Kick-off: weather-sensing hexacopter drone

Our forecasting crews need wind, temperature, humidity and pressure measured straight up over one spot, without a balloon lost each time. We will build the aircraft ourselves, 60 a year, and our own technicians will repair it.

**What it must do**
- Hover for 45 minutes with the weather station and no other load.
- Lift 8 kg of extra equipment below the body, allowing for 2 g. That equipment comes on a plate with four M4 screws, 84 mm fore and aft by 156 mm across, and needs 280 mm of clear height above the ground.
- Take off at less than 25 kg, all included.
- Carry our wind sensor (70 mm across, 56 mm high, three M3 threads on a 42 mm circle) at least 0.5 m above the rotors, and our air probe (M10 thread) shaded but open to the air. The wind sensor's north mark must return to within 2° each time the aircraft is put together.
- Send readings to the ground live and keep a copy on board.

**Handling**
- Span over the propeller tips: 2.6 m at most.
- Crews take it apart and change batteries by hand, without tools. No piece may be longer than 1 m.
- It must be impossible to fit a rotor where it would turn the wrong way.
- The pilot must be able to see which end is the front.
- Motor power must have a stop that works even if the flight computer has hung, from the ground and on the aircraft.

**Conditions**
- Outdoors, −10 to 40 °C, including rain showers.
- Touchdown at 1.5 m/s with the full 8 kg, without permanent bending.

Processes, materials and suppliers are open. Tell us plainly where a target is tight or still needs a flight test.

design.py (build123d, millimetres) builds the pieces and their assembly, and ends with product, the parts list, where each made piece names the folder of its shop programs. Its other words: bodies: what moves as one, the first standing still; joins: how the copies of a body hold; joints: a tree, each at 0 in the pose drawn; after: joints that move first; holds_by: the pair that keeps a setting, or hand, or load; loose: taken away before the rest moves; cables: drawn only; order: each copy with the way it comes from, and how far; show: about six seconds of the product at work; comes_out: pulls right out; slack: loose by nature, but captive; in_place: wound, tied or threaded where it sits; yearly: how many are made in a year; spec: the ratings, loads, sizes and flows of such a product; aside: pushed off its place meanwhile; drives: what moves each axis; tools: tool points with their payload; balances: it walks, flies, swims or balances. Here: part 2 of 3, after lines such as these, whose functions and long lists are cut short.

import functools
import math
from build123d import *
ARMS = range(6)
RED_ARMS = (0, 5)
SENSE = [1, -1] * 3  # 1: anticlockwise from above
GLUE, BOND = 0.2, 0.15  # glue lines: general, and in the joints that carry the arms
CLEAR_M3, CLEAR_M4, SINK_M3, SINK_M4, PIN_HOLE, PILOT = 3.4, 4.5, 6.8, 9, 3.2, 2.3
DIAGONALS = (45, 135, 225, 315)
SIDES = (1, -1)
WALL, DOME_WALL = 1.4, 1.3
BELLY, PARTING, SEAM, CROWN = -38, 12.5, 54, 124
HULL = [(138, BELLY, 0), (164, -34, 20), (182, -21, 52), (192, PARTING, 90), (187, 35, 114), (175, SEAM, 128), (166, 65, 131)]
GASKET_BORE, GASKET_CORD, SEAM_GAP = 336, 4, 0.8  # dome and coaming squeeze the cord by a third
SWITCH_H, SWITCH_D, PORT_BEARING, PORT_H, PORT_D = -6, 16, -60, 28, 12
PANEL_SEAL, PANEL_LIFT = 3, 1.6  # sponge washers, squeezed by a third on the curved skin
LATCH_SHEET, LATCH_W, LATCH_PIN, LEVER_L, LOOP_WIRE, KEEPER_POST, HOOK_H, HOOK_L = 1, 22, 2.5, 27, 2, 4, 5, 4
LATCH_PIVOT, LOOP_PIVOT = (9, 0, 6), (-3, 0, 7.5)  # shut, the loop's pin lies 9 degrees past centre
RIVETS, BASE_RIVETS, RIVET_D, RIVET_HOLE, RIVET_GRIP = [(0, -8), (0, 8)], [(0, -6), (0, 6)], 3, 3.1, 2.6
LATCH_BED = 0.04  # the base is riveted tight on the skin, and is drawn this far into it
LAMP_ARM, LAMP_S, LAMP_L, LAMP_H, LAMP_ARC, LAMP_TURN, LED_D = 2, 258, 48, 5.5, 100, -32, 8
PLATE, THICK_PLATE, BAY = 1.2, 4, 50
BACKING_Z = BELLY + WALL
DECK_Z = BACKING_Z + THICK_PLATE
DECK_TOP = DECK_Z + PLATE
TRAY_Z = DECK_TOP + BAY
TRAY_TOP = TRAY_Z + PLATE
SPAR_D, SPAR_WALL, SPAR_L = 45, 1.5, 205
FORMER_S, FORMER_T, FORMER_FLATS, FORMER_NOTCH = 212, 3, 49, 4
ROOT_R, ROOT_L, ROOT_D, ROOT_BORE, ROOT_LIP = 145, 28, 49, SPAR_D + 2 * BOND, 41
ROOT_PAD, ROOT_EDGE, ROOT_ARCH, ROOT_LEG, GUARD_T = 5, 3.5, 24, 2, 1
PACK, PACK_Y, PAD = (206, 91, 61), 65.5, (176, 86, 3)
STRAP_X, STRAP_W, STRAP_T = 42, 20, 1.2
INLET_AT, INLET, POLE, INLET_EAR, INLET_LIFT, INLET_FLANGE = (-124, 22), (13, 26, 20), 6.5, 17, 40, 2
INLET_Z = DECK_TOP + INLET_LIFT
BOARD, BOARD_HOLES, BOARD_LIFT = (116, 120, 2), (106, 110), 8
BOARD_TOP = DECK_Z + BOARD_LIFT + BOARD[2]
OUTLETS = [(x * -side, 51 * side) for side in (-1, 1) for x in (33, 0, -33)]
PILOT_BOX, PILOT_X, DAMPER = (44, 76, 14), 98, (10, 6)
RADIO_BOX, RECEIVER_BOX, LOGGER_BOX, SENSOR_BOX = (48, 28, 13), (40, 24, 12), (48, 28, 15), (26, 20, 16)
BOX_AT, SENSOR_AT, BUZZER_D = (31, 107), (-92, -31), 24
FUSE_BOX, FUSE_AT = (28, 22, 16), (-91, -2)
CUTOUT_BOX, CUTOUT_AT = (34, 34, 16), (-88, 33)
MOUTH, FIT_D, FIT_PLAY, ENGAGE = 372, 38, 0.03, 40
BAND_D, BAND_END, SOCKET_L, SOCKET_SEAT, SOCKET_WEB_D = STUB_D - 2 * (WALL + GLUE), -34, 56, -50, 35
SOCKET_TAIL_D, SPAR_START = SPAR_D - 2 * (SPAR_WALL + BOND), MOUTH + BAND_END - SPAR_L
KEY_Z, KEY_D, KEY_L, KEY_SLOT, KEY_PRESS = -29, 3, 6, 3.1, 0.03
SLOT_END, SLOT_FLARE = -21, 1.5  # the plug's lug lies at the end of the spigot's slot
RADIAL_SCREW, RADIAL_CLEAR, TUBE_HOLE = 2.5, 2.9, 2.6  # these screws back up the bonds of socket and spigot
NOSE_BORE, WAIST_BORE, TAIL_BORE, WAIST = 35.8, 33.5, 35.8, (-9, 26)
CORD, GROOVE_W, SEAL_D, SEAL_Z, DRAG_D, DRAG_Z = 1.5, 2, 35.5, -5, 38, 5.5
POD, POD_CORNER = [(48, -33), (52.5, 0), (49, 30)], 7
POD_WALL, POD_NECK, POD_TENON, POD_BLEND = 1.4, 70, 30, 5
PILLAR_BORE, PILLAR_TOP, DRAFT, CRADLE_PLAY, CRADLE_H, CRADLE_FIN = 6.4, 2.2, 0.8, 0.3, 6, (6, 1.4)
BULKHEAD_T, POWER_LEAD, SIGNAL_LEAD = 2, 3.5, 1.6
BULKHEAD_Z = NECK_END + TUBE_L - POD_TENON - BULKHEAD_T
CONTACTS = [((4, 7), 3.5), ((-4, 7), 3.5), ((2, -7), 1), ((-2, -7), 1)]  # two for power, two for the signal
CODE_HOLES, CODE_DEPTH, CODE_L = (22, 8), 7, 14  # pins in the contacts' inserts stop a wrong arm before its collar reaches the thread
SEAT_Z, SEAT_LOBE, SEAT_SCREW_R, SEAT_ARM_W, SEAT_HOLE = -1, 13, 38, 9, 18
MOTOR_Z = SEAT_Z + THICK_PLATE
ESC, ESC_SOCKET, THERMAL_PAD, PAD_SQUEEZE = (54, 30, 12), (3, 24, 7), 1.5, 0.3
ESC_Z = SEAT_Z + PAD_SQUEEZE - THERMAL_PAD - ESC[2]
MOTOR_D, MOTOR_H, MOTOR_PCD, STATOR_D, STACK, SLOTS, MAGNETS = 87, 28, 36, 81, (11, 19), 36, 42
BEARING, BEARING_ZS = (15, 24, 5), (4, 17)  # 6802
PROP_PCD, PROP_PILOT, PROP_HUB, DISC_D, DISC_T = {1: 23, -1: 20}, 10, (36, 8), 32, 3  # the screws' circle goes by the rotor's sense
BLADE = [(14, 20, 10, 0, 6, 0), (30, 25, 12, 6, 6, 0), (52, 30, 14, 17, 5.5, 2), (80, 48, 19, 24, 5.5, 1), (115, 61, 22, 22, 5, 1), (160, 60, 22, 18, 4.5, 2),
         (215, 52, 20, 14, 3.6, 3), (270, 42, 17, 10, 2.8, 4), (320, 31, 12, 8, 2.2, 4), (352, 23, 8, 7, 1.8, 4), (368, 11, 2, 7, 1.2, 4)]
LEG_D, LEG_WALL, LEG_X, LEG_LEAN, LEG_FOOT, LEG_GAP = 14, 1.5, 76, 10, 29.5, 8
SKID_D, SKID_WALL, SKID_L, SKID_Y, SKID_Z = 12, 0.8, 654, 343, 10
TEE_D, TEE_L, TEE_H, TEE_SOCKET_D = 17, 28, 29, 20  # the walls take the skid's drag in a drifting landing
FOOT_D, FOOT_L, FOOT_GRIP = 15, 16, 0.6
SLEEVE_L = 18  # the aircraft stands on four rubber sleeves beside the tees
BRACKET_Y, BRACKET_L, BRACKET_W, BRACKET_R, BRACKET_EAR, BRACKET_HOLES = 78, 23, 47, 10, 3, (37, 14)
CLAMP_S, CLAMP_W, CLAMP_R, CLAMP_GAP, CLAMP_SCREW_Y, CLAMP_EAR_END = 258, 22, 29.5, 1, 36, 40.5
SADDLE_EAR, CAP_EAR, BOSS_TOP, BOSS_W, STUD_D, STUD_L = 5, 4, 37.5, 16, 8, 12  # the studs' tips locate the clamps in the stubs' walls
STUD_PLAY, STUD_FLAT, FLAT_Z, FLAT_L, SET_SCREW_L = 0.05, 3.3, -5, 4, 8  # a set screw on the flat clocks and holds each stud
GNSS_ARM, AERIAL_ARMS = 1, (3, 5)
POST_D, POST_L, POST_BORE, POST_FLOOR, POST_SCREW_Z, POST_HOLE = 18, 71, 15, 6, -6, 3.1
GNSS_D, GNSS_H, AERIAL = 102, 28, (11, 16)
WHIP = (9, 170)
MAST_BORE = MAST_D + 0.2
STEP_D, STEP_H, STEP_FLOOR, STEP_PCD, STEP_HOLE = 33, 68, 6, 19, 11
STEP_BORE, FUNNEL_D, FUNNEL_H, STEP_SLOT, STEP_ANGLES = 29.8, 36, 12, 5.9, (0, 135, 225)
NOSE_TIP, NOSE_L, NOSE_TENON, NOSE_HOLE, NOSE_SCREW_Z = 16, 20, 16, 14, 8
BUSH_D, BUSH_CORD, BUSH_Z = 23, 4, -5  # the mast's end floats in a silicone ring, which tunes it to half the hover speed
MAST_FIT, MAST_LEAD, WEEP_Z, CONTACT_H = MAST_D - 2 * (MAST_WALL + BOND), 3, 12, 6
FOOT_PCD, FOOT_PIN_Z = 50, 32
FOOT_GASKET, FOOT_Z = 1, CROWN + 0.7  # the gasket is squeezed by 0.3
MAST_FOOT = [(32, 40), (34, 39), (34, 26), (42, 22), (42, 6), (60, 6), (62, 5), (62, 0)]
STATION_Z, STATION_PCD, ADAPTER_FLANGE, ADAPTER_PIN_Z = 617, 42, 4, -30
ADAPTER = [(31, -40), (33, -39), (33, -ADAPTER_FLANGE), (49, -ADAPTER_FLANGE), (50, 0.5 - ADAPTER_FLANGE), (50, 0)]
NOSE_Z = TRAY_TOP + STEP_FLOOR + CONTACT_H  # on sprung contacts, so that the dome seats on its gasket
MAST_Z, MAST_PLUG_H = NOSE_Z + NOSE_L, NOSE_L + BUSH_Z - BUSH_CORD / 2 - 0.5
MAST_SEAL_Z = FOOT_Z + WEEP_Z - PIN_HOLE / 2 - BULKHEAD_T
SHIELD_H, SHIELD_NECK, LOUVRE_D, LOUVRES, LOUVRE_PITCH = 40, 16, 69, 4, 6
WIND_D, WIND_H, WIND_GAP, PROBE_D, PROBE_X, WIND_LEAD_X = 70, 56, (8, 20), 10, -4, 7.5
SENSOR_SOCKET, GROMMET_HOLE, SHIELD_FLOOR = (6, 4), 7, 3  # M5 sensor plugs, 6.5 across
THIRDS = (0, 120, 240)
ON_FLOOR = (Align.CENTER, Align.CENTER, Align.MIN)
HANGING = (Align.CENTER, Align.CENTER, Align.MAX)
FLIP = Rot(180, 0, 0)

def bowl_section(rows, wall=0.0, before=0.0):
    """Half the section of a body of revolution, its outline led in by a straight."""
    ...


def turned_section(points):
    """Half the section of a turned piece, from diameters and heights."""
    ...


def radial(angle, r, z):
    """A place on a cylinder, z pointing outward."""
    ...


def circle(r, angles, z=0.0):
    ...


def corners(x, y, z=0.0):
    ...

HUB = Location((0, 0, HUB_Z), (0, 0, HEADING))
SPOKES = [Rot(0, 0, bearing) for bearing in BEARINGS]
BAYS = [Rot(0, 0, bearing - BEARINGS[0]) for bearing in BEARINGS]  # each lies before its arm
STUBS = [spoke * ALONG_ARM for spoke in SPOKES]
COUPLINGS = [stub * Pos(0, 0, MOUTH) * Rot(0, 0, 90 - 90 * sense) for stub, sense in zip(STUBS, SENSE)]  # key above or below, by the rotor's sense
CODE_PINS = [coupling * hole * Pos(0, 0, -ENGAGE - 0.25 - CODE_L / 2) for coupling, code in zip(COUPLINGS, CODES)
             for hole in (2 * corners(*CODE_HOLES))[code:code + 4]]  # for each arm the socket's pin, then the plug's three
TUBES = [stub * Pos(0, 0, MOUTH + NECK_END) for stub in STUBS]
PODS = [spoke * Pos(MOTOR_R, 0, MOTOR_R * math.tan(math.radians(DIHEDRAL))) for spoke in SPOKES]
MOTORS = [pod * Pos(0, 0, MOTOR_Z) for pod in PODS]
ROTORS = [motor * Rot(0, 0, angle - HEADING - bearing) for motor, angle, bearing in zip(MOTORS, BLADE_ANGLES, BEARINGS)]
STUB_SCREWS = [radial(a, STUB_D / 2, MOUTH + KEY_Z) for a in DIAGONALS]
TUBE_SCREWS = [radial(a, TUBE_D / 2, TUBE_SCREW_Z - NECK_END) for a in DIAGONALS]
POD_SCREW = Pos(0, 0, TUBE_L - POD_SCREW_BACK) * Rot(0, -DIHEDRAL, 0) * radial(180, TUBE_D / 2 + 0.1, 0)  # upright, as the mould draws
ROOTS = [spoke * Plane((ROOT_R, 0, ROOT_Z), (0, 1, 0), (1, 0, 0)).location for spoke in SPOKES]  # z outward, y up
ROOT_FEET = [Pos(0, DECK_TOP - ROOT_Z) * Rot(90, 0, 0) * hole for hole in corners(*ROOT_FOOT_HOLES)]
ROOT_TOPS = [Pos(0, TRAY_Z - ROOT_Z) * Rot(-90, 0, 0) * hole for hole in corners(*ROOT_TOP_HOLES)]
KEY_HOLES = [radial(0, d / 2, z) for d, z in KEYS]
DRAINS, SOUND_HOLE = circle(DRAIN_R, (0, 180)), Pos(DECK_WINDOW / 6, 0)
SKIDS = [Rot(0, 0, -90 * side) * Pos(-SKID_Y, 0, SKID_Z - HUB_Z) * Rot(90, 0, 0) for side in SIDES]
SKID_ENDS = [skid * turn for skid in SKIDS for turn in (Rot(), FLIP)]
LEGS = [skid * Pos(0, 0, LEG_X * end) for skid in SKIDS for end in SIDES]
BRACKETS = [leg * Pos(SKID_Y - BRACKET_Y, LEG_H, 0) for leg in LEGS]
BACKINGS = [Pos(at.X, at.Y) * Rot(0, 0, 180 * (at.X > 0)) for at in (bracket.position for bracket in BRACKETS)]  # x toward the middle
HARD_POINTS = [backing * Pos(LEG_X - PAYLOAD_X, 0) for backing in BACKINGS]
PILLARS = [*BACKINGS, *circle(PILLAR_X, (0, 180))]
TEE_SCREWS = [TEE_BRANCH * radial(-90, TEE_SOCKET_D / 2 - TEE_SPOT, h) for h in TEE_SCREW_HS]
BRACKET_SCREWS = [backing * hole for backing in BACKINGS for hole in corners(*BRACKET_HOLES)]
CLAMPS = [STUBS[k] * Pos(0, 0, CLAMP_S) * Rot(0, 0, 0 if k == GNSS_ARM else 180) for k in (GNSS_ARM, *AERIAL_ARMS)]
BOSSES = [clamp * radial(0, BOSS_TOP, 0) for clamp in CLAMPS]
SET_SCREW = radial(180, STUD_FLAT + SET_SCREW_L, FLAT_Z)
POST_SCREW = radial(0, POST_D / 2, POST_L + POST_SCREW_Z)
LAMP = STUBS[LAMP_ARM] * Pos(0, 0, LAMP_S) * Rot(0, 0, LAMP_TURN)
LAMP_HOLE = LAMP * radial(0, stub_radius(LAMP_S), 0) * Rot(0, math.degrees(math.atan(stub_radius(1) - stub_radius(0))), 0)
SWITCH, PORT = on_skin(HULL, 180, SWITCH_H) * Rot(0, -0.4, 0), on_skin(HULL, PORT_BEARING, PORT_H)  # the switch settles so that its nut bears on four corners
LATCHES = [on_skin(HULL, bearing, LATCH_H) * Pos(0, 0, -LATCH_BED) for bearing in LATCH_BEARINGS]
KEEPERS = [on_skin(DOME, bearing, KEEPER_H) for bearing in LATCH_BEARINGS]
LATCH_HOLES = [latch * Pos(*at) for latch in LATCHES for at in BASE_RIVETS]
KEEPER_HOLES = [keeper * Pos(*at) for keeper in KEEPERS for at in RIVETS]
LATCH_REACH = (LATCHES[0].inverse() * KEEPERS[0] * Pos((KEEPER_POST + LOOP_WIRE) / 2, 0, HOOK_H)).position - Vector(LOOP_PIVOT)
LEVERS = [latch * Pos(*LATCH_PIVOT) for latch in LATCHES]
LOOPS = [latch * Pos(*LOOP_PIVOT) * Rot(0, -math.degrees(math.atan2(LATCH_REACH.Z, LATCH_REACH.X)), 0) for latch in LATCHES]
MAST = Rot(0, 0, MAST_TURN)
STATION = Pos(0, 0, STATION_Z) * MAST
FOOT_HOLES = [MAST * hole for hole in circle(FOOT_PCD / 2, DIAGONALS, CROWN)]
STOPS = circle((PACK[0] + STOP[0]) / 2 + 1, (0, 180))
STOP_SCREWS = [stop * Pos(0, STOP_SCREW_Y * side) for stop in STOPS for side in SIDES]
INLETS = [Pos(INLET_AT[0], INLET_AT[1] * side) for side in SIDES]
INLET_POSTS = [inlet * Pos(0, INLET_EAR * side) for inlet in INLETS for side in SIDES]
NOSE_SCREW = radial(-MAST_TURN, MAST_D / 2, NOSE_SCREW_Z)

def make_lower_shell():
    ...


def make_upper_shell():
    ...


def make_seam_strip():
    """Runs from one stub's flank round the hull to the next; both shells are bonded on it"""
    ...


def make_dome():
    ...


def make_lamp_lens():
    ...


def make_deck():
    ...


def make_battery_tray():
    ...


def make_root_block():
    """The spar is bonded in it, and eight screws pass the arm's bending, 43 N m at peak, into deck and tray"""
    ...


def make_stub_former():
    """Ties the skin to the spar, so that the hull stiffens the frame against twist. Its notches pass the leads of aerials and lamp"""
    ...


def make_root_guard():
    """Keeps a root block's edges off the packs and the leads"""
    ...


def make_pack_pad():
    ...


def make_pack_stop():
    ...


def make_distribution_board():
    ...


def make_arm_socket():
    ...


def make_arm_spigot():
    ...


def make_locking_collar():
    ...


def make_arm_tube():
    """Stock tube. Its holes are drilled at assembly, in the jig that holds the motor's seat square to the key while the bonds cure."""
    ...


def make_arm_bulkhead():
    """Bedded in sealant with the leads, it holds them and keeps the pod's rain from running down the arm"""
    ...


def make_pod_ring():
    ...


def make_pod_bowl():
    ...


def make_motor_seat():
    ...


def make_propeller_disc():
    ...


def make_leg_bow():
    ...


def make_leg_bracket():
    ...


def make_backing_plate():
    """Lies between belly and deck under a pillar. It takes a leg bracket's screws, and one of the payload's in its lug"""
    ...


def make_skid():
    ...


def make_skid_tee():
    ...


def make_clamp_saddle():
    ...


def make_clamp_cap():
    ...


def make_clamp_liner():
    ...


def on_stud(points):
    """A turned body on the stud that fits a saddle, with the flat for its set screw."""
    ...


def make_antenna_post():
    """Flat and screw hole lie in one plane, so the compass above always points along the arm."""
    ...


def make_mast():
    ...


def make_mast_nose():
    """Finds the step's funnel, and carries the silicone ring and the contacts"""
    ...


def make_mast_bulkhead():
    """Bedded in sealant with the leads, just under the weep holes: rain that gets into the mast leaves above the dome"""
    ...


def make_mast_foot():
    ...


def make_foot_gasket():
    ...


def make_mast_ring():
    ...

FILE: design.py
ADAPTER_BORE = [(MAST_BORE + 1, ADAPTER[0][1]), (MAST_BORE, ADAPTER[0][1] + 0.5), (MAST_BORE, -ADAPTER_FLANGE), (25, -ADAPTER_FLANGE), (25, 0)]


def make_mast_step():
    """Its funnel stands above the packs. The slot takes the nose's screw, so the station's north mark always faces forward"""
    throat, slot_end = STEP_H - FUNNEL_H, MAST_Z + NOSE_SCREW_Z - TRAY_TOP - STEP_SLOT
    with BuildPart() as step:
        revolve(turned_section([(FUNNEL_D, STEP_H), (STEP_BORE, throat), (STEP_BORE, STEP_FLOOR), (STEP_HOLE, STEP_FLOOR), (STEP_HOLE, 0), (STEP_D, 0),
                                (STEP_D, throat), (FUNNEL_D + 2.4, STEP_H)]), Axis.Z)
        with BuildSketch(Plane.YZ):
            Polygon(*[(side * w / 2, z) for side in SIDES for w, z in ((STEP_SLOT, slot_end), (STEP_SLOT, throat - 6), (4 * STEP_SLOT, STEP_H))[::side]], align=None)
        extrude(amount=FUNNEL_D, mode=Mode.SUBTRACT)
        with Locations(radial(180, STEP_D / 2, STEP_FLOOR + 2)):  # vent
            Hole(PIN_HOLE / 2, 3)
        with Locations(*circle(STEP_PCD / 2, STEP_ANGLES, STEP_FLOOR)):
            CounterSinkHole(CLEAR_M3 / 2, SINK_M3 / 2, counter_sink_angle=90)
    return step.part


def make_station_adapter():
    with BuildPart() as adapter:
        revolve(turned_section(ADAPTER + ADAPTER_BORE[::-1]), Axis.Z)
        with Locations(*circle(STATION_PCD / 2, THIRDS)):
            Hole(CLEAR_M3 / 2)
        with Locations(radial(90, 0, ADAPTER_PIN_Z)):
            Hole(PIN_HOLE / 2)
    return adapter.part


def make_radiation_shield():
    neck = ADAPTER[-1][0]
    with BuildPart() as shield:
        revolve(turned_section([(0, 0), (neck, 0), (neck, SHIELD_NECK), (neck - 3, SHIELD_NECK), (neck - 3, SHIELD_FLOOR), (0, SHIELD_FLOOR)]), Axis.Z)
        for top in range(SHIELD_H, SHIELD_H - LOUVRES * LOUVRE_PITCH, -LOUVRE_PITCH):
            revolve(turned_section([(32, top), (LOUVRE_D - 5, top), (LOUVRE_D, top - 2), (LOUVRE_D, top - 4.5), (LOUVRE_D - 2.4, top - 4.5),
                                    (LOUVRE_D - 2.4, top - 2.6), (LOUVRE_D - 6, top - 1.2), (32, top - 1.2)]), Axis.Z)
        with Locations(*circle(STATION_PCD / 2, THIRDS)):
            Cylinder(3.4, SHIELD_H, align=ON_FLOOR)
            Hole(CLEAR_M3 / 2)
        for x, d in ((PROBE_X, PROBE_D + 2 * GLUE), (WIND_LEAD_X, GROMMET_HOLE)):
            with Locations((x, 0)):
                Hole(d / 2)
        with Locations(*circle(neck / 2, (60, 180, 300), SHIELD_FLOOR)):  # rain leaves at the floor
            Box(6, 6, 2.5, align=ON_FLOOR, mode=Mode.SUBTRACT)
    return shield.part


# ---- Bought units
def make_motor_base():
    bore, (low, high) = BEARING[1], BEARING_ZS
    with BuildPart() as base:
        revolve(turned_section([(bore, 0), (48, 0), (60, 5), (60, STACK[1]), (57, STACK[1]), (57, 7), (28, 7), (28, high + BEARING[2]), (bore, high + BEARING[2]),
                                (bore, high), (bore - 2, high), (bore - 2, low + BEARING[2]), (bore, low + BEARING[2])]), Axis.Z)
        with Locations(*circle(MOTOR_PCD / 2, DIAGONALS)):
            Hole(4 / 2)
        with PolarLocations(21, 4):
            Hole(5)
    return base.part


def make_motor_stator():
    with BuildPart() as stator:
        with BuildSketch(Plane.XY.offset(STACK[0])):
            Circle(31.5)
            with PolarLocations(36, SLOTS):
                Rectangle(10, 3)
            Circle(STATOR_D / 2, mode=Mode.INTERSECT)
            Circle(30, mode=Mode.SUBTRACT)
        extrude(amount=STACK[1] - STACK[0])
        with Locations((0, 0, sum(STACK) / 2)), PolarLocations(35.5, SLOTS):  # coils
            Box(7, 5, STACK[1] - STACK[0] + 6)
    return stator.part


def motor_bell(sense):
    shaft, top = BEARING[0] - 0.04, BEARING_ZS[1] + BEARING[2]
    with BuildPart() as bell:
        revolve(turned_section([(11, 1.5), (shaft, 1.5), (shaft, 2.9), (14.3, 2.9), (14.3, 3.9), (shaft, 3.9), (shaft, top), (17.5, top), (17.5, top + 0.5), (32, top + 0.5),
                                (32, 25.5), (MOTOR_D - 2, 24), (MOTOR_D - 2, 8), (MOTOR_D, 8), (MOTOR_D, 25), (MOTOR_D - 3, 26.5), (34, 27.5), (34, MOTOR_H),
                                (PROP_PILOT - 0.05, MOTOR_H), (PROP_PILOT - 0.05, MOTOR_H + 3.5), (PROP_PILOT - 1, MOTOR_H + 4), (0, MOTOR_H + 4), (0, top), (11, top)]), Axis.Z)
        with BuildSketch(Plane.XY.offset(top)):  # windows between six spokes
            Circle(MOTOR_D / 2 - 5)
            Circle(20, mode=Mode.SUBTRACT)
            with PolarLocations(30, 6):
                Rectangle(30, 12, mode=Mode.SUBTRACT)
        extrude(amount=MOTOR_H, mode=Mode.SUBTRACT)
        with Locations((0, 0, sum(STACK) / 2)), PolarLocations(STATOR_D / 2 + 1.4, MAGNETS):
            Box(2, 4.8, STACK[1] - STACK[0])
        with Locations(*circle(PROP_PCD[sense] / 2, DIAGONALS)):
            Hole(3 / 2)
    return bell.part


def make_ccw_motor_bell():
    return motor_bell(1)


def make_cw_motor_bell():
    return motor_bell(-1)


def make_motor_bearing():
    bore, outside, width = BEARING
    with BuildPart() as bearing:
        Cylinder(outside / 2, width, align=ON_FLOOR)
        Hole(bore / 2)
        with BuildSketch(Plane.XY, Plane.XY.offset(width)):  # shields
            Circle(outside / 2 - 1.4)
            Circle(bore / 2 + 1.4, mode=Mode.SUBTRACT)
        extrude(amount=0.3, both=True, mode=Mode.SUBTRACT)
    return bearing.part


def make_motor_circlip():
    with BuildPart() as clip:
        Cylinder(9.5, 1, align=ON_FLOOR)
        Hole(14.3 / 2)
        with Locations((9, 0)):
            Box(6, 3, 4, mode=Mode.SUBTRACT)
    return clip.part


def propeller(sense):
    with BuildPart() as blade:
        for r, chord, lead, angle, thick, rise in BLADE:
            with BuildSketch(Plane.YZ.offset(r)), Locations(Pos(0, PROP_HUB[1] / 2 + rise) * Rot(0, 0, angle)):
                camber = min(angle / 6, 1) * 0.25
                with BuildSketch(mode=Mode.PRIVATE) as foil:
                    with BuildLine():
                        rim = [(lead - chord * x, thick * (side * t + camber * 4 * x * (1 - x))) for side in SIDES for x, t in ((1, 0.08), (0.7, 0.34), (0.35, 0.5), (0.08, 0.33))[::side]]
                        Spline(*rim[:4], (lead, 0), *rim[4:])
                        Line(rim[-1], rim[0])
                    make_face()
                add(foil.sketch)
        loft()
        if sense < 0:
            mirror(about=Plane.XZ, mode=Mode.REPLACE)
    with BuildPart() as prop:
        Cylinder(PROP_HUB[0] / 2, PROP_HUB[1], rotation=(0, 0, 90), align=ON_FLOOR)
        with PolarLocations(0, 2):
            add(blade.part)
        Hole(PROP_PILOT / 2)
        with Locations(*circle(PROP_PCD[sense] / 2, DIAGONALS)):
            Hole(3.2 / 2)
    return prop.part


def make_ccw_propeller():
    return propeller(1)


def make_cw_propeller():
    return propeller(-1)


def make_case(size, edge=1.5):
    with BuildPart() as case:
        Box(*size, align=ON_FLOOR)
        fillet(case.edges().filter_by(Axis.Z), edge)
    return case.part


def make_module(size, ports):
    """A cased board with keyed sockets in its lid."""
    with BuildPart() as module:
        add(make_case(size, 3))
        chamfer(module.edges().group_by(Axis.Z)[-1], 1)
        with Locations(*[(*at, size[2]) for at in ports]):
            Box(5, 7, 3)
    return module.part


def make_speed_controller():
    with BuildPart() as esc:
        add(make_case(ESC, 3))
        with GridLocations(0, 4, 1, 6):
            Box(ESC[0] - 10, 2, 4, mode=Mode.SUBTRACT)
        with Locations((0, 0, ESC[2] / 2 + 1)), GridLocations(ESC[0] + ESC_SOCKET[0], 0, 2, 1):  # keyed sockets: phases inboard, supply and signal outboard
            Box(*ESC_SOCKET)
    return esc.part


def make_battery_pack():
    with BuildPart() as pack:
        add(make_case(PACK, 10))
        chamfer(pack.edges().group_by(Axis.Z)[-1], 2)
    return pack.part


def make_pack_strap():
    height = PLATE + PAD[2] + PACK[2]
    with BuildPart() as strap:
        with BuildSketch(Plane.YZ), Locations((0, height / 2)):
            RectangleRounded(PACK[1] + 2 * STRAP_T, height + 2 * STRAP_T, STRAP_T)
            Rectangle(PACK[1], height, mode=Mode.SUBTRACT)
        extrude(amount=STRAP_W / 2, both=True)
    return strap.part


def make_battery_socket():
    with BuildPart() as socket:
        Box(*INLET)
        with BuildSketch():
            SlotCenterToCenter(2 * INLET_EAR, 7, rotation=90)
        extrude(amount=INLET_FLANGE)
        with GridLocations(0, 2 * INLET_EAR, 1, 2):
            Hole(CLEAR_M3 / 2)
        with Locations(*[(0, POLE * side, INLET[2] / 2) for side in SIDES]):
            Hole(4, 13)
    return socket.part


def make_battery_plug():
    with BuildPart() as plug:
        add(make_case((*INLET[:2], 16), 3))
        with Locations(*[(0, POLE * side) for side in SIDES]):
            Cylinder(4, 12, align=HANGING)
    return plug.part


def make_arm_receptacle():
    height = -SOCKET_SEAT - ENGAGE - 0.5
    with BuildPart() as receptacle:
        Cylinder(FIT_D / 2 - 0.1, height, align=ON_FLOOR)
        with Locations((FIT_D / 2, 0)):  # keyway
            Box(9, KEY_SLOT, height - 2, align=ON_FLOOR, mode=Mode.SUBTRACT)
        for at, d in CONTACTS:
            with Locations((*at, height)):
                CounterSinkHole(d / 2, d / 2 + 0.8, 7.5, counter_sink_angle=60)
        with Locations(*corners(*CODE_HOLES, height)):
            Hole(KEY_D / 2 + GLUE, CODE_DEPTH)
    return receptacle.part


def make_arm_plug():
    with BuildPart() as plug:
        revolve(turned_section([(0, 0), (NOSE_BORE - 0.2, 0), (NOSE_BORE - 0.2, ENGAGE + WAIST[0]), (29, ENGAGE + WAIST[0]), (29, 8), (0, 8)]), Axis.Z)
        with Locations((NOSE_BORE / 2, 0)):  # room for the key pin
            Box(4, 7, 28, mode=Mode.SUBTRACT)
        with Locations(radial(0, NOSE_BORE / 2 - 1, ENGAGE + SLOT_END - 0.5)):  # lug
            Cylinder(KEY_D / 2, 1.8, align=ON_FLOOR)
        with Locations(*corners(*CODE_HOLES)):
            Hole(KEY_D / 2 + GLUE, CODE_DEPTH)
        for at, d in CONTACTS:
            with Locations(at):
                add(make_round([(0, 0), (d, 0), (d, -6), (d / 2, -7), (0, -7)]))
    return plug.part


def make_round(points):
    with BuildPart() as part:
        revolve(turned_section(points), Axis.Z)
    return part.part


def make_mast_receptacle():
    with BuildPart() as receptacle:
        add(make_round([(0, -STEP_FLOOR), (STEP_HOLE - 0.2, -STEP_FLOOR), (STEP_HOLE - 0.2, 0), (14, 0), (14, CONTACT_H - 2), (0, CONTACT_H - 2)]))
        with Locations(*[(x, 0, CONTACT_H) for x in (0, -2, 4, -6)]):  # sprung pins
            Cylinder(0.6, 2, align=HANGING)
    return receptacle.part


def make_mast_plug():
    """Its face has four ring tracks, so it mates at any angle and lets the mast's end float."""
    d = NOSE_HOLE - 0.2
    return make_round([(0, 0), (d, 0), (d, MAST_PLUG_H - 0.5), (d - 1, MAST_PLUG_H), (0, MAST_PLUG_H)])


def make_grommet():
    flange = GROMMET_HOLE + 2
    return make_round([(MAST_LEAD, -1), (flange, -1), (flange, 0), (GROMMET_HOLE, 0), (GROMMET_HOLE, SHIELD_FLOOR), (flange, SHIELD_FLOOR), (flange, SHIELD_FLOOR + 1), (MAST_LEAD, SHIELD_FLOOR + 1)])


def make_stub_spar():
    bore = SPAR_D - 2 * SPAR_WALL
    return make_round([(bore, 0), (SPAR_D - 1, 0), (SPAR_D, 0.5), (SPAR_D, SPAR_L - 0.5), (SPAR_D - 1, SPAR_L), (bore, SPAR_L)])


def make_safety_switch():
    return make_round([(0, -22), (SWITCH_D - 3, -22), (SWITCH_D - 3, -12), (SWITCH_D, -12), (SWITCH_D, 0), (20, 0), (20, 2), (17, 4), (13, 4), (13, 6), (0, 6.5)])


def make_data_socket():
    return make_round([(0, -14), (PORT_D, -14), (PORT_D, 0), (19, 0), (19, 3), (15, 3), (15, 5), (18, 5), (18, 15), (16, 16), (0, 16)])


def make_panel_seal(bore, outside):
    return make_round([(bore, 0), (outside, 0), (outside, PANEL_SEAL), (bore, PANEL_SEAL)])


def make_aerial(d, length):
    return on_stud([(d + 3, 0), (d + 3, 5), (d, 6), (d - 1, length - 2), (d - 4, length), (0, length), (0, -STUD_L)])


def make_weather_probe():
    d, length = SENSOR_SOCKET
    return make_round([(0, -2 * length), (d, -2 * length), (d, -length), (PROBE_D, -length), (PROBE_D, SHIELD_FLOOR), (PROBE_D + 3, SHIELD_FLOOR), (PROBE_D + 3, 6), (PROBE_D, 6),
                       (PROBE_D, 30), (PROBE_D - 3, 32), (0, 32)])


def make_status_led():
    return make_round([(0, 0), (LED_D + 2, 0), (LED_D + 2, 1), (LED_D, 1), (LED_D, 4), (LED_D / 2, 5.2), (0, 5.5)])


def make_skid_foot():
    return make_round([(0, 2), (FOOT_D - 3, 2), (FOOT_D, 0), (FOOT_D, -6), (SKID_D + 2, 2 - FOOT_L), (SKID_D - FOOT_GRIP, 2 - FOOT_L), (SKID_D - FOOT_GRIP, 0), (0, 0)])


def make_skid_sleeve():
    bore, d = SKID_D - FOOT_GRIP, 2 * SKID_Z
    return make_round([(bore, 0), (d - 3, 0), (d, 1.5), (d, SLEEVE_L - 1.5), (d - 3, SLEEVE_L), (bore, SLEEVE_L)])


def make_damper():
    return make_round([(0, 0), (DAMPER[0], 0), (DAMPER[0] - 2, DAMPER[1] / 2), DAMPER, (0, DAMPER[1])])


def make_satellite_antenna():
    with BuildPart() as antenna:
        revolve(bowl_section([(14, 0, 0), (42, 4, 18), (GNSS_D / 2, 12, 90), (42, 20, 158), (8, GNSS_H, 180)]), Axis.Z)
        revolve(turned_section([(6, 0), (POST_BORE - 0.1, 0), (POST_BORE - 0.1, 1 - STUD_L), (POST_BORE - 2, -STUD_L), (6, -STUD_L)]), Axis.Z)
        with Locations(radial(0, POST_BORE / 2, POST_SCREW_Z)):
            Hole(3 / 2, 6)
    return antenna.part


def make_wind_sensor():
    low, high = WIND_GAP
    with BuildPart() as sensor:
        revolve(turned_section([(0, 0), (WIND_D, 0), (WIND_D, low - 2), (WIND_D - 10, low), (0, low)]), Axis.Z)
        with Locations((0, 0, low)), PolarLocations(22, 6):
            Cylinder(5, high - low, align=ON_FLOOR)
        revolve(turned_section([(0, high), (WIND_D - 10, high), (WIND_D, high + 2), (WIND_D, WIND_H), (0, WIND_H)]), Axis.Z)
        fillet(sensor.edges().sort_by(Axis.Z)[-1], 5)
        with Locations(*circle(STATION_PCD / 2, THIRDS)):
            Hole(3 / 2, 7)
        with Locations((WIND_LEAD_X, 0)):
            Cylinder(SENSOR_SOCKET[0] / 2, SENSOR_SOCKET[1], align=HANGING)
        with Locations(radial(60, WIND_D / 2, WIND_H - 20)):  # breather
            Hole(4, 2)
    return sensor.part


def make_latch_base():
    width = LATCH_W - 2 * (LATCH_SHEET + GLUE)
    with BuildPart() as base:
        with BuildSketch(Plane.XZ):
            Polygon((-6, 0), (12, 0), (12, LATCH_PIVOT[2] + 2.5), (6, LATCH_PIVOT[2] + 2.5), (3, LATCH_SHEET), (-6, LATCH_SHEET), align=None)
        extrude(amount=width / 2, both=True)
        with Locations(LATCH_PIVOT):
            Cylinder(LATCH_PIN / 2, LATCH_W, rotation=(90, 0, 0))
        with Locations((0, 0, LATCH_SHEET)):
            Box(30, width - 2 * LATCH_SHEET, 12, align=ON_FLOOR, mode=Mode.SUBTRACT)
        with Locations((-8, 0)):  # the lever's cheeks stop on this tail
            Box(4, LATCH_W, LATCH_SHEET, align=ON_FLOOR)
        Box(10, width, 2, align=HANGING)  # the sole, curved to the hull
        with BuildPart(mode=Mode.PRIVATE) as hull:
            revolve(bowl_section(HULL), Axis.Z)
        add(Pos(0, 0, -LATCH_BED) * LATCHES[0].inverse() * hull.part, mode=Mode.SUBTRACT)
        with Locations(*BASE_RIVETS):
            Hole(RIVET_HOLE / 2)
    return base.part


def make_latch_lever():
    sole, back = LATCH_SHEET - LATCH_PIVOT[2], 5
    with BuildPart() as lever:
        with BuildSketch(Plane.XZ):
            Polygon((-LEVER_L, 0), (-19, sole), (-15, sole), (0, -3), (0, 3), (-6, back), (-LEVER_L, back), align=None)
            Circle(3)
        extrude(amount=LATCH_W / 2, both=True)
        with Locations((0, 0, back - LATCH_SHEET)):
            Box(3 * LEVER_L, LATCH_W - 2 * LATCH_SHEET, 12, align=HANGING, mode=Mode.SUBTRACT)
        for at, d in ((Vector(), LATCH_PIN), (Vector(LOOP_PIVOT) - Vector(LATCH_PIVOT), LOOP_WIRE)):
            with Locations(Pos(at) * Rot(90, 0, 0)):
                Hole(d / 2 + 0.05)
    return lever.part


def make_latch_loop():
    half, reach = (LATCH_W + LOOP_WIRE) / 2 + 1, LATCH_REACH.length
    with BuildPart() as loop:
        with BuildLine() as wire:
            FilletPolyline(*[(x, y * side) for side in SIDES for x, y in ((0, 1), (0, half), (reach / 3, half), (reach, 7))[::side]], radius=0.75 * LOOP_WIRE)
        with BuildSketch(Plane(wire.line @ 0, z_dir=wire.line % 0)):
            Circle(LOOP_WIRE / 2)
        sweep()
    return loop.part


def make_latch_keeper():
    face, roof = KEEPER_POST / 2, HOOK_H + LOOP_WIRE / 2 + 0.1
    with BuildPart() as keeper:
        with BuildSketch():
            SlotOverall(28, 12, rotation=90)
        extrude(amount=LATCH_SHEET)
        with BuildSketch(Plane.XZ):
            Polygon((-5, 0), (face, 0), (face, roof), (face + HOOK_L, roof), (face + HOOK_L, roof + 1.5), (-1, roof + 2), align=None)
        extrude(amount=4, both=True)
        with Locations(*RIVETS):
            Hole(RIVET_HOLE / 2)
    return keeper.part


# ---- Standard parts
HEADS = {("cap", 3): (5.5, 3, 2.5), ("cap", 4): (7, 4, 3), ("button", 2.5): (4.7, 1.4, 1.5), ("button", 3): (5.7, 1.65, 2), ("button", 4): (7.6, 2.2, 2.5),
         ("sunk", 3): (6.72, 1.86, 2), ("sunk", 4): (8.96, 2.48, 2.5), ("pan", 2.9): (5.5, 2.4, 2)}


def make_screw(kind, d, length):
    across, high, key = HEADS[kind, d]
    head = {"cap": [(d, 0), (across, 0), (across, 0.9 * high), (0.9 * across, high)], "sunk": [(d, -high), (across, 0)],
            "button": [(d, 0), (across, 0), (across, 0.15 * high), (0.8 * across, 0.65 * high), (0.45 * across, high)],
            "pan": [(d, 0), (across, 0), (across, 0.55 * high), (0.65 * across, high)]}[kind]
    with BuildPart() as screw:
        revolve(turned_section([(0, -length), (0.78 * d, -length), (d, 0.12 * d - length), *head, (0, head[-1][1])]), Axis.Z)
        with BuildSketch(Plane.XY.offset(head[-1][1])):
            RegularPolygon(key / 2, 6, major_radius=False)
        extrude(amount=-0.55 * high, mode=Mode.SUBTRACT)
    return screw.part


def make_set_screw():
    with BuildPart() as screw:
        add(make_round([(0, -SET_SCREW_L), (2.3, -SET_SCREW_L), (3, 0.36 - SET_SCREW_L), (3, 0), (0, 0)]))
        with BuildSketch():
            RegularPolygon(1.5 / 2, 6, major_radius=False)
        extrude(amount=-2, mode=Mode.SUBTRACT)
    return screw.part


def make_hexagon(flats, height, bore):
    with BuildPart() as nut:
        with BuildSketch():
            RegularPolygon(flats / 2, 6, major_radius=False)
            Circle(bore / 2, mode=Mode.SUBTRACT)
        extrude(amount=height)
    return nut.part


def make_rivet():
    head = [(0, 1.8), (2.2, 1.6), (4, 1), (5.25, 0), (RIVET_D, 0)]
    return make_round(head + [(d, -RIVET_GRIP - z) for d, z in head[::-1]])


def make_o_ring(bore, cord):
    with BuildPart() as ring:
        Torus((bore + cord) / 2, cord / 2)
    return ring.part


PILOT_PORTS = [(x, y) for x in (-14, 0, 14) for y in (-30, -18, -6, 6, 18, 30)]
BOX_PORTS = [(-14, 0), (-5, 0), (5, 0), (14, 0)]
RECEIVER, RADIO, LOGGER = [Pos(BOX_AT[0] * i, BOX_AT[1] * j, DECK_TOP) for i, j in ((-1, 1), (1, 1), (-1, -1))]
BUZZER = SOUND_HOLE * Pos(0, 0, BACKING_Z)
CUTOUT, CUTOUT_PORTS = Pos(*CUTOUT_AT, DECK_TOP), [(10, -10), (10, 0), (10, 10)]
AUTOPILOT = Pos(PILOT_X, 0, DECK_TOP + DAMPER[1])
WHITE_ARMS = [k for k in ARMS if k not in RED_ARMS]
CROSS_BOLTS = [(MAST * radial(0, MAST_FOOT[1][0] / 2, FOOT_Z + FOOT_PIN_Z), MAST_FOOT[1][0]), (STATION * radial(90, ADAPTER[1][0] / 2, ADAPTER_PIN_Z), ADAPTER[1][0])]
# Where the fasteners sit in the hull's frame; z points the way each comes from.
AT = {
    "Stub screw, nylon patch": [stub * screw for stub in STUBS for screw in STUB_SCREWS],
    "Tube screw, thread lock": [tube * screw for tube in TUBES for screw in TUBE_SCREWS],
    "Pod screw": [tube * POD_SCREW for tube in TUBES],
    "Key pin": [coupling * hole * Pos(0, 0, -0.1 - KEY_L) for coupling in COUPLINGS for hole in KEY_HOLES],
    "Seat screw, thread lock": [pod * at * FLIP for pod in PODS for at in circle(SEAT_SCREW_R, DIAGONALS, SEAT_Z - PILLAR_TOP)],
    "Motor screw, thread lock": [pod * at * FLIP for pod in PODS for at in circle(MOTOR_PCD / 2, DIAGONALS, SEAT_Z + 0.02)],
    "Propeller screw, thread lock": [rotor * at for rotor, sense in zip(ROTORS, SENSE) for at in circle(PROP_PCD[sense] / 2, DIAGONALS, MOTOR_H + PROP_HUB[1] + DISC_T)],
    "Belly screw, nylon patch": [backing * Pos(0, 0, BACKING_Z + 0.04) * FLIP for backing in BACKINGS],
    "Deck screw, nylon patch": [*[root * hole * Pos(0, 0, PLATE) for root in ROOTS for hole in ROOT_FEET], *[at * Pos(0, 0, DECK_Z) * FLIP for at in PILLARS[len(BACKINGS):] + INLET_POSTS]],
    "Payload screw, nylon patch": [at * Pos(0, 0, BACKING_Z) * FLIP for at in HARD_POINTS],  # they blank the hard points while nothing hangs there
    "Socket screw, thread lock": [at * Pos(0, 0, INLET_Z + INLET_FLANGE) for at in INLET_POSTS],
    "Tray screw, thread lock": [*[root * hole * Pos(0, 0, PLATE) for root in ROOTS for hole in ROOT_TOPS], *[pillar * Pos(0, 0, TRAY_TOP) for pillar in PILLARS]],
    "Board screw, thread lock": corners(*BOARD_HOLES, BOARD_TOP),
    "Step screw": circle(STEP_PCD / 2, STEP_ANGLES, TRAY_TOP + STEP_FLOOR - 0.04),
    "Step nut": [at * FLIP for at in circle(STEP_PCD / 2, STEP_ANGLES, TRAY_Z)],
    "Stop screw": [at * Pos(0, 0, TRAY_Z) * FLIP for at in STOP_SCREWS],
    "Bracket screw, nylon patch": [at * Pos(0, 0, BELLY - BRACKET_EAR) * FLIP for at in BRACKET_SCREWS],
    "Leg bolt": [bracket * Pos(0, 0, BRACKET_R) for bracket in BRACKETS],
    "Leg nut": [bracket * FLIP * Pos(0, 0, BRACKET_R) for bracket in BRACKETS],
    "Clamp screw, nylon patch": [clamp * Pos(0, CLAMP_SCREW_Y * side) * radial(180, CLAMP_GAP / 2 + CAP_EAR, 0) for clamp in CLAMPS for side in SIDES],
    "Tee screw": [leg * screw for leg in LEGS for screw in TEE_SCREWS],
    "Set screw, nylon patch": [boss * SET_SCREW for boss in BOSSES],
    "Antenna screw, nylon patch": [BOSSES[0] * POST_SCREW],
    "Nose screw": [Pos(0, 0, MAST_Z) * MAST * NOSE_SCREW],
    "Probe nut": [STATION * Pos(PROBE_X, 0) * FLIP * Rot(0, 0, 30)],
    "Latch rivet": [hole * Pos(0, 0, LATCH_SHEET) for hole in LATCH_HOLES],
    "Keeper rivet": [hole * Pos(0, 0, LATCH_SHEET) for hole in KEEPER_HOLES],
    "Foot screw, nylon patch": [hole * Pos(0, 0, FOOT_Z - CROWN + MAST_FOOT[4][1]) for hole in FOOT_HOLES],
    "Mast bolt": [bolt for bolt, _ in CROSS_BOLTS],
    "Mast nut": [bolt * Pos(0, 0, -grip) * FLIP for bolt, grip in CROSS_BOLTS],
    "Station screw, nylon patch": [STATION * at * FLIP for at in circle(STATION_PCD / 2, THIRDS, -ADAPTER_FLANGE)],
    "Safety switch": [SWITCH * Pos(0, 0, PANEL_LIFT)], "Switch seal": [SWITCH * Pos(0, 0, PANEL_LIFT + 0.5 - PANEL_SEAL)],
    "Switch nut": [SWITCH * Pos(0, 0, -WALL - 0.8) * FLIP * Rot(0, 0, 30)],
    "Data socket": [PORT * Pos(0, 0, PANEL_LIFT)], "Data socket seal": [PORT * Pos(0, 0, PANEL_LIFT + 0.5 - PANEL_SEAL)],
    "Data socket nut": [PORT * Pos(0, 0, -WALL - 0.6) * FLIP * Rot(0, 0, 30)],
    "Stub aerial": BOSSES[1:2], "Whip aerial": BOSSES[2:], "Antenna post": BOSSES[:1], "Satellite antenna": [BOSSES[0] * Pos(0, 0, POST_L)],
    "Skid foot": [end * Pos(0, 0, SKID_L / 2) for end in SKID_ENDS],
    "Latch keeper": KEEPERS,
}


def placed(piece, *places):
    return [HUB * place * piece for place in places]


if __name__ == "__main__":
    arm_tube, pod_bowl, pod_ring, short_screw = make_arm_tube(), make_pod_bowl(), make_pod_ring(), make_screw("button", 3, 6)
    assembly = Compound(children=[
        HUB * make_lower_shell(),  # Lower shell-1
        HUB * make_upper_shell(),  # Upper shell-1
        *placed(make_seam_strip(), *BAYS),  # Seam strip
        HUB * make_dome(),  # Dome-1
        HUB * Pos(0, 0, SEAM + GASKET_CORD / 2) * make_o_ring(GASKET_BORE, GASKET_CORD),  # Dome gasket-1
        *placed(make_latch_base(), *LATCHES),  # Latch base
        *placed(make_latch_lever(), *LEVERS),  # Latch lever
        *placed(make_latch_loop(), *LOOPS),  # Latch loop
        *placed(make_latch_keeper(), *KEEPERS),  # Latch keeper
        *placed(make_rivet(), *AT["Latch rivet"]),  # Latch rivet
        *placed(make_rivet(), *AT["Keeper rivet"]),  # Keeper rivet
        *placed(make_safety_switch(), *AT["Safety switch"]),  # Safety switch
        *placed(make_panel_seal(SWITCH_D, 20), *AT["Switch seal"]),  # Switch seal
        *placed(make_hexagon(19, 3, SWITCH_D), *AT["Switch nut"]),  # Switch nut
        *placed(make_data_socket(), *AT["Data socket"]),  # Data socket
        *placed(make_panel_seal(PORT_D, 19), *AT["Data socket seal"]),  # Data socket seal
        *placed(make_hexagon(15, 3, PORT_D), *AT["Data socket nut"]),  # Data socket nut

        HUB * LAMP * make_lamp_lens(),  # Lamp lens-1
        HUB * LAMP_HOLE * Pos(0, 0, -WALL - 1.5) * make_status_led(),  # Status LED-1
        HUB * Pos(0, 0, DECK_Z) * make_deck(),  # Deck-1
        HUB * Pos(0, 0, TRAY_Z) * make_battery_tray(),  # Battery tray-1
        *placed(make_root_block(), *ROOTS),  # Root block
        *placed(make_root_guard(), *[root * Pos(0, 0, -ROOT_L / 2 - GUARD_T) for root in ROOTS]),  # Root guard
        *placed(make_stub_spar(), *[stub * Pos(0, 0, SPAR_START) for stub in STUBS]),  # Stub spar
        *placed(make_stub_former(), *[stub * Pos(0, 0, FORMER_S) for stub in STUBS]),  # Stub former
        *placed(make_hexagon(5.5, BAY, 3), *[pillar * Pos(0, 0, DECK_TOP) for pillar in PILLARS]),  # Frame standoff
        *placed(make_screw("sunk", 3, 12), *AT["Belly screw, nylon patch"]),  # Belly screw, nylon patch
        *placed(short_screw, *AT["Deck screw, nylon patch"]),  # Deck screw, nylon patch
        *placed(short_screw, *AT["Tray screw, thread lock"]),  # Tray screw, thread lock
        *placed(make_round([(3, 0), (4.2, 0), (4.2, BOARD_LIFT), (3, BOARD_LIFT)]), *corners(*BOARD_HOLES, DECK_Z)),  # Board standoff
        HUB * Pos(0, 0, DECK_Z + BOARD_LIFT) * make_distribution_board(),  # Distribution board-1
        *placed(make_screw("button", 3, 8), *AT["Board screw, thread lock"]),  # Board screw, thread lock
        *placed(make_damper(), *[Pos(PILOT_X, 0) * at for at in corners(PILOT_BOX[0] - 14, PILOT_BOX[1] - 14, DECK_TOP)]),  # Damper
        HUB * AUTOPILOT * make_module(PILOT_BOX, PILOT_PORTS),  # Flight controller-1
        HUB * RADIO * make_module(RADIO_BOX, BOX_PORTS),  # Telemetry radio-1
        HUB * RECEIVER * make_module(RECEIVER_BOX, BOX_PORTS),  # Receiver-1
        HUB * LOGGER * make_module(LOGGER_BOX, BOX_PORTS),  # Logger-1
        HUB * BUZZER * make_round([(0, 2), (3, 2), (3, 0), (BUZZER_D, 0), (BUZZER_D, 8), (0, 8)]),  # Buzzer-1
        HUB * Pos(*SENSOR_AT, DECK_TOP) * make_module(SENSOR_BOX, [(0, 0)]),  # Current sensor-1
        HUB * Pos(*FUSE_AT, DECK_TOP) * make_case(FUSE_BOX, 3),  # Main fuse-1
        HUB * CUTOUT * make_module(CUTOUT_BOX, CUTOUT_PORTS),  # Power switch-1
        *placed(make_pack_pad(), *[Pos(0, PACK_Y * side, TRAY_TOP) for side in SIDES]),  # Pack pad
        *placed(make_battery_pack(), *[Pos(0, PACK_Y * side, TRAY_TOP + PAD[2]) for side in SIDES]),  # Battery pack
        *placed(make_pack_strap(), *corners(2 * STRAP_X, 2 * PACK_Y, TRAY_Z)),  # Pack strap
        *placed(make_pack_stop(), *[stop * Pos(0, 0, TRAY_TOP) for stop in STOPS]),  # Pack stop
        *placed(make_screw("pan", 2.9, 9.5), *AT["Stop screw"]),  # Stop screw
        *placed(make_hexagon(5.5, INLET_LIFT, 3), *[at * Pos(0, 0, DECK_TOP) for at in INLET_POSTS]),  # Socket standoff
        *placed(make_battery_socket(), *[inlet * Pos(0, 0, INLET_Z) for inlet in INLETS]),  # Battery socket
        *placed(short_screw, *AT["Socket screw, thread lock"]),  # Socket screw, thread lock
        *placed(make_battery_plug(), *[inlet * Pos(0, 0, INLET_Z + INLET[2] / 2) for inlet in INLETS]),  # Battery plug
        *placed(make_arm_socket(), *COUPLINGS),  # Arm socket
        *placed(make_round([(0, 0), (KEY_D - 0.6, 0), (KEY_D, 0.3), (KEY_D, KEY_L - 0.3), (KEY_D - 0.6, KEY_L), (0, KEY_L)]), *AT["Key pin"]),  # Key pin
        *placed(make_screw("button", RADIAL_SCREW, 4), *AT["Stub screw, nylon patch"]),  # Stub screw, nylon patch
        *placed(make_arm_receptacle(), *[at * Pos(0, 0, SOCKET_SEAT) for at in COUPLINGS]),  # Arm receptacle
        *placed(make_arm_plug(), *[at * Pos(0, 0, -ENGAGE) for at in COUPLINGS]),  # Arm plug
        *placed(make_round([(0, 0), (KEY_D - 0.6, 0), (KEY_D, 0.3), (KEY_D, CODE_L - 0.3), (KEY_D - 0.6, CODE_L), (0, CODE_L)]), *CODE_PINS),  # Coding pin
        *placed(make_arm_spigot(), *COUPLINGS),  # Arm spigot
        *placed(make_o_ring(SEAL_D, CORD), *[at * Pos(0, 0, SEAL_Z) for at in COUPLINGS]),  # Spigot O-ring
        *placed(make_o_ring(DRAG_D, CORD), *[at * Pos(0, 0, DRAG_Z) for at in COUPLINGS]),  # Collar O-ring
        *placed(make_locking_collar(), *COUPLINGS),  # Locking collar
        *placed(arm_tube, *[TUBES[k] for k in RED_ARMS]),  # Red arm tube
        *placed(arm_tube, *[TUBES[k] for k in WHITE_ARMS]),  # White arm tube
        *placed(make_screw("button", RADIAL_SCREW, 4), *AT["Tube screw, thread lock"]),  # Tube screw, thread lock
        *placed(make_arm_bulkhead(), *[at * Pos(0, 0, BULKHEAD_Z) for at in COUPLINGS]),  # Arm bulkhead
        *placed(pod_bowl, *[PODS[k] for k in RED_ARMS]),  # Red pod bowl
        *placed(pod_bowl, *[PODS[k] for k in WHITE_ARMS]),  # White pod bowl
        *placed(pod_ring, *[PODS[k] for k in RED_ARMS]),  # Red pod ring
        *placed(pod_ring, *[PODS[k] for k in WHITE_ARMS]),  # White pod ring
        *placed(make_screw("pan", 2.9, 32), *AT["Pod screw"]),  # Pod screw
        *placed(make_motor_seat(), *[pod * Pos(0, 0, SEAT_Z) for pod in PODS]),  # Motor seat
        *placed(short_screw, *AT["Seat screw, thread lock"]),  # Seat screw, thread lock
        *placed(make_case((36, ESC[1], THERMAL_PAD)), *[pod * Pos(0, 0, ESC_Z + ESC[2]) for pod in PODS]),  # Thermal pad
        *placed(make_speed_controller(), *[pod * Pos(0, 0, ESC_Z) for pod in PODS]),  # Speed controller
        *placed(make_screw("sunk", 4, 10), *AT["Motor screw, thread lock"]),  # Motor screw, thread lock
        *placed(make_motor_base(), *MOTORS),  # Motor base
        *placed(make_motor_stator(), *MOTORS),  # Motor stator
        *placed(make_motor_bearing(), *[motor * Pos(0, 0, z) for motor in MOTORS for z in BEARING_ZS]),  # Motor bearing
        *placed(make_ccw_motor_bell(), *ROTORS[::2]),  # CCW motor bell
        *placed(make_cw_motor_bell(), *ROTORS[1::2]),  # CW motor bell
        *placed(make_motor_circlip(), *[rotor * Pos(0, 0, 2.9) for rotor in ROTORS]),  # Motor circlip
        *placed(make_ccw_propeller(), *[rotor * Pos(0, 0, MOTOR_H) for rotor in ROTORS[::2]]),  # CCW propeller
        *placed(make_cw_propeller(), *[rotor * Pos(0, 0, MOTOR_H) for rotor in ROTORS[1::2]]),  # CW propeller
        *placed(make_propeller_disc(), *[rotor * Pos(0, 0, MOTOR_H + PROP_HUB[1]) * Rot(0, 0, 22.5 - 22.5 * sense) for rotor, sense in zip(ROTORS, SENSE)]),  # Propeller disc
        *placed(make_screw("button", 3, 16), *AT["Propeller screw, thread lock"]),  # Propeller screw, thread lock
        *placed(make_leg_bow(), *LEGS[:2]),  # Leg bow
        *placed(make_skid_tee(), *LEGS),  # Skid tee
        *placed(make_screw("pan", 2.9, 6.5), *AT["Tee screw"]),  # Tee screw
        *placed(make_skid_sleeve(), *[end * Pos(0, 0, LEG_X + TEE_L / 2) for end in SKID_ENDS]),  # Skid sleeve
        *placed(make_skid(), *SKIDS),  # Skid
        *placed(make_skid_foot(), *AT["Skid foot"]),  # Skid foot
        *placed(make_leg_bracket(), *[bracket * Rot(0, -90, 0) for bracket in BRACKETS]),  # Leg bracket
        *placed(make_backing_plate(), *[backing * Pos(0, 0, BACKING_Z) for backing in BACKINGS]),  # Backing plate
        *placed(make_screw("button", 4, 6), *AT["Payload screw, nylon patch"]),  # Payload screw, nylon patch
        *placed(make_screw("button", 4, 10), *AT["Bracket screw, nylon patch"]),  # Bracket screw, nylon patch
        *placed(make_screw("cap", 3, 25), *AT["Leg bolt"]),  # Leg bolt
        *placed(make_hexagon(5.5, 4, 3), *AT["Leg nut"]),  # Leg nut
        *placed(make_clamp_saddle(), *[clamp * FLIP for clamp in CLAMPS]),  # Clamp saddle
        *placed(make_clamp_cap(), *[clamp * Rot(0, 0, 180) * FLIP for clamp in CLAMPS]),  # Clamp cap
        *placed(make_clamp_liner(), *[clamp * Rot(0, 0, turn) * FLIP for clamp in CLAMPS for turn in (0, 180)]),  # Clamp liner
        *placed(make_screw("cap", 3, 10), *AT["Clamp screw, nylon patch"]),  # Clamp screw, nylon patch
        *placed(make_aerial(*AERIAL), *AT["Stub aerial"]),  # Stub aerial
        *placed(make_aerial(*WHIP), *AT["Whip aerial"]),  # Whip aerial
        *placed(make_set_screw(), *AT["Set screw, nylon patch"]),  # Set screw, nylon patch
        *placed(make_antenna_post(), *AT["Antenna post"]),  # Antenna post
        *placed(make_satellite_antenna(), *AT["Satellite antenna"]),  # Satellite antenna
        *placed(short_screw, *AT["Antenna screw, nylon patch"]),  # Antenna screw, nylon patch
        HUB * Pos(0, 0, TRAY_TOP) * make_mast_step(),  # Mast step-1
        *placed(make_screw("sunk", 3, 12), *AT["Step screw"]),  # Step screw
        *placed(make_hexagon(5.5, 4, 3), *AT["Step nut"]),  # Step nut
        HUB * Pos(0, 0, TRAY_TOP + STEP_FLOOR) * make_mast_receptacle(),  # Mast receptacle-1
        HUB * Pos(0, 0, NOSE_Z) * make_mast_plug(),  # Mast plug-1
        HUB * Pos(0, 0, MAST_Z) * MAST * make_mast_nose(),  # Mast nose-1
        HUB * Pos(0, 0, MAST_Z + BUSH_Z) * make_o_ring(BUSH_D, BUSH_CORD),  # Mast O-ring-1
        *placed(make_screw("pan", 2.9, 6.5), *AT["Nose screw"]),  # Nose screw
        HUB * Pos(0, 0, MAST_SEAL_Z) * MAST * make_mast_bulkhead(),  # Mast bulkhead-1
        HUB * Pos(0, 0, MAST_Z) * MAST * make_mast(),  # Mast-1
        HUB * Pos(0, 0, CROWN) * MAST * make_foot_gasket(),  # Foot gasket-1
        HUB * Pos(0, 0, FOOT_Z) * MAST * make_mast_foot(),  # Mast foot-1
        HUB * Pos(0, 0, CROWN - DOME_WALL - THICK_PLATE) * MAST * make_mast_ring(),  # Mast ring-1
        *placed(make_screw("cap", 4, 12), *AT["Foot screw, nylon patch"]),  # Foot screw, nylon patch
        *placed(make_screw("cap", 3, 40), *AT["Mast bolt"]),  # Mast bolt
        *placed(make_hexagon(5.5, 4, 3), *AT["Mast nut"]),  # Mast nut
        HUB * STATION * make_station_adapter(),  # Station adapter-1
        HUB * STATION * make_radiation_shield(),  # Radiation shield-1
        HUB * STATION * Pos(PROBE_X, 0) * make_weather_probe(),  # Weather probe-1
        *placed(make_hexagon(13, 3, PROBE_D), *AT["Probe nut"]),  # Probe nut
        HUB * STATION * Pos(WIND_LEAD_X, 0) * make_grommet(),  # Grommet-1
        HUB * STATION * Pos(0, 0, SHIELD_H) * make_wind_sensor(),  # Wind sensor-1
        *placed(make_screw("cap", 3, 50), *AT["Station screw, nylon patch"]),  # Station screw, nylon patch
    ])


def copies(piece, count, group=0):
    """The names of one group of a piece's copies."""
    return [f"{piece}-{group * count + k + 1}" for k in range(count)]


def of_arm(piece, k):
    return f"Red {piece}-{RED_ARMS.index(k) + 1}" if k in RED_ARMS else f"White {piece}-{WHITE_ARMS.index(k) + 1}"


def propeller_of(k):
    return f"{'CCW' if SENSE[k] > 0 else 'CW'} propeller-{k // 2 + 1}"


def bell_of(k):
    return propeller_of(k).replace("propeller", "motor bell")


def point(place, at=(0, 0, 0)):
    return [round(v, 3) for v in (HUB * place * Pos(*at)).position]


def way(place, along=(0, 0, 1)):
    return [round(v, 6) for v in ((HUB * place * Pos(*along)).position - (HUB * place).position).normalized()]


def put(names, place=Pos(), along=(0, 0, 1), travel=30):
    return {"put": [names] if isinstance(names, str) else names, "from": way(place, along), "travel": travel}


def fasten(piece, count=None, group=0, travel=20):
    """Steps that bring fasteners in along their own axes; those that come from one side share a step."""
    count, steps = count or len(AT[piece]), {}
    for name, place in zip(copies(piece, count, group), AT[piece][group * count:]):
        steps.setdefault(tuple(way(place)), put([], place, travel=travel))["put"].append(name)
    return list(steps.values())


def swung_open(k):
    """An open latch's lever and loop, as a shift"""
    return {f"Latch {piece}-{k + 1}": [60 * v for v in way(LATCHES[k])] for piece in ("lever", "loop")}


def thread(d, pitch, start, end, places=(Pos(),), male=False):
    return [{"male": male, "d": d, "pitch": pitch, "from": list((at * Pos(0, 0, start)).position), "to": list((at * Pos(0, 0, end)).position)} for at in places]


def made(folder, material, finish, **more):
    return {"folder": folder, "material": material, "finish": finish, **more}


def bought(name, finish, material, grams, **more):
    return {"bought": name, "finish": finish, "material": material, "grams": grams, **more}


def lead(d, colour, *stations, body="frame"):
    """A cable through stations, each a place, a point there and the way it runs."""
    return {"d": d, "finish": f"{colour} rubber", "through": [[body, point(place, at), way(place, along)] for place, at, along in stations]}


HERE, UP, DOWN, OUT, BACK = Pos(), (0, 0, 1), (0, 0, -1), (1, 0, 0), (-1, 0, 0)


def port(box, size, at, along=DOWN):
    return box, (*at, size[2] + 1.5), along


def pilot_port(k, along=UP):
    return port(AUTOPILOT, PILOT_BOX, PILOT_PORTS[k], along)


def arm_leads(k):
    """Power and signal through the spar to the coupling and on to the controller, and three phases to the stator.
    All double back under the controller, so that it is plugged above the pod's rim."""
    (x, y), side, spoke, pod, coupling = OUTLETS[k], math.copysign(1, OUTLETS[k][1]), SPOKES[k], PODS[k], COUPLINGS[k]
    end, middle, floor, leads = ESC[0] / 2 + ESC_SOCKET[0], ESC_Z + ESC[2] / 2 + 1, POD[0][1] + 4.5, []

    def in_arm(at, lane):
        return ((coupling, (*at, 8 - ENGAGE), UP), (coupling, (*at, BULKHEAD_Z + POD_TENON - 8), UP), (pod, (-48, lane, -12), (1, 0, -0.6)), (pod, (-20, lane, floor), OUT),
                (pod, (end, lane, floor), OUT), (pod, (end + 10.5, lane, (floor + middle) / 2), UP), (pod, (end, lane, middle), BACK))

    for colour, pole in zip(("red", "black"), SIDES):
        at = (4 * pole * SENSE[k], 7)
        past_pillar = [over(1.7 * x, y + 22 * side, (x, -18 * side), 3 * pole - 6)] * (x != 0)
        leads += [lead(POWER_LEAD, colour, (HERE, (x - 3.6 * pole * side, y + 15.5 * side, BOARD_TOP + 4), (0, side, 0)), *past_pillar,
                       (STUBS[k], (4 * pole, 7 * SENSE[k], ROOT_R - ROOT_L / 2), UP), (coupling, (*at, SOCKET_SEAT), UP)),
                  lead(POWER_LEAD, colour, *in_arm(at, 8 + 2 * pole))]
    under_tray = [over(60, 18 * side, (-1, 0), 8)] * (x < 0)  # the rear arms' leads turn back below the strap slots
    leads += [lead(SIGNAL_LEAD, "white", pilot_port((2, 0, 1, 4, 5, 3)[k]), *under_tray, (spoke, (70, 9 * SENSE[k], 9), OUT),
                   (STUBS[k], (0, -7 * SENSE[k], ROOT_R), UP), (coupling, (0, -7, SOCKET_SEAT), UP)),
              lead(SIGNAL_LEAD, "white", *in_arm((0, -7), 2.5))]
    return leads + [lead(POWER_LEAD, "black", (pod, (-end, lane, middle), BACK), (pod, (-end - 10.5, lane, (floor + middle) / 2), DOWN), (pod, (-end, lane, floor), OUT),
                         (pod, (22, lane, floor), OUT), (pod, (37, lane, ESC_Z), UP), (pod, (37, lane, MOTOR_Z + STACK[0] - 3), UP)) for lane in (-2, -6, -10)]


def beside_spar(k, turn, side):
    """Inward between a stub's skin and its spar, then round the root block; turn counts from the spar's top."""
    ring = STUBS[k] * Rot(0, 0, turn)
    return (ring, (SPAR_D / 2 + 1.8, 0, CLAMP_S - 10), DOWN), (ring, (SPAR_D / 2 + 3.6, 0, FORMER_S - 4), DOWN), (STUBS[k], (20 * math.cos(math.radians(turn)), 21 * side, 176), (0, 0.6 * side, -1)), (STUBS[k], (-6, 34 * side, ROOT_R), DOWN)


def antenna_lead(n, side, *rest):
    """From a clamp's stud through the stub's wall to the hull's middle."""
    return (CLAMPS[n], (BOSS_TOP - STUD_L, 0, 0), (-1, 0, -1)), *beside_spar((GNSS_ARM, *AERIAL_ARMS)[n], 180 * bool(n), side), *rest


def mast_lead(side, *start):
    """Down the mast to its plug, with three loose turns that let the sensor's plug be drawn out at the top."""
    turns = [(MAST * Rot(0, 0, 90 * (n + 1 - side)), (9, 0, STATION_Z - 60 - 6 * n), (0, 1, -0.4) if 0 < n < 12 else DOWN) for n in range(13)]
    return lead(MAST_LEAD, "grey", *start, *turns, *[(MAST, (MAST_LEAD * side, y, z), DOWN) for y, z in ((5, FOOT_Z + FOOT_PIN_Z), (0, MAST_SEAL_Z + BULKHEAD_T), (0, NOSE_Z + MAST_PLUG_H))], body="dome")
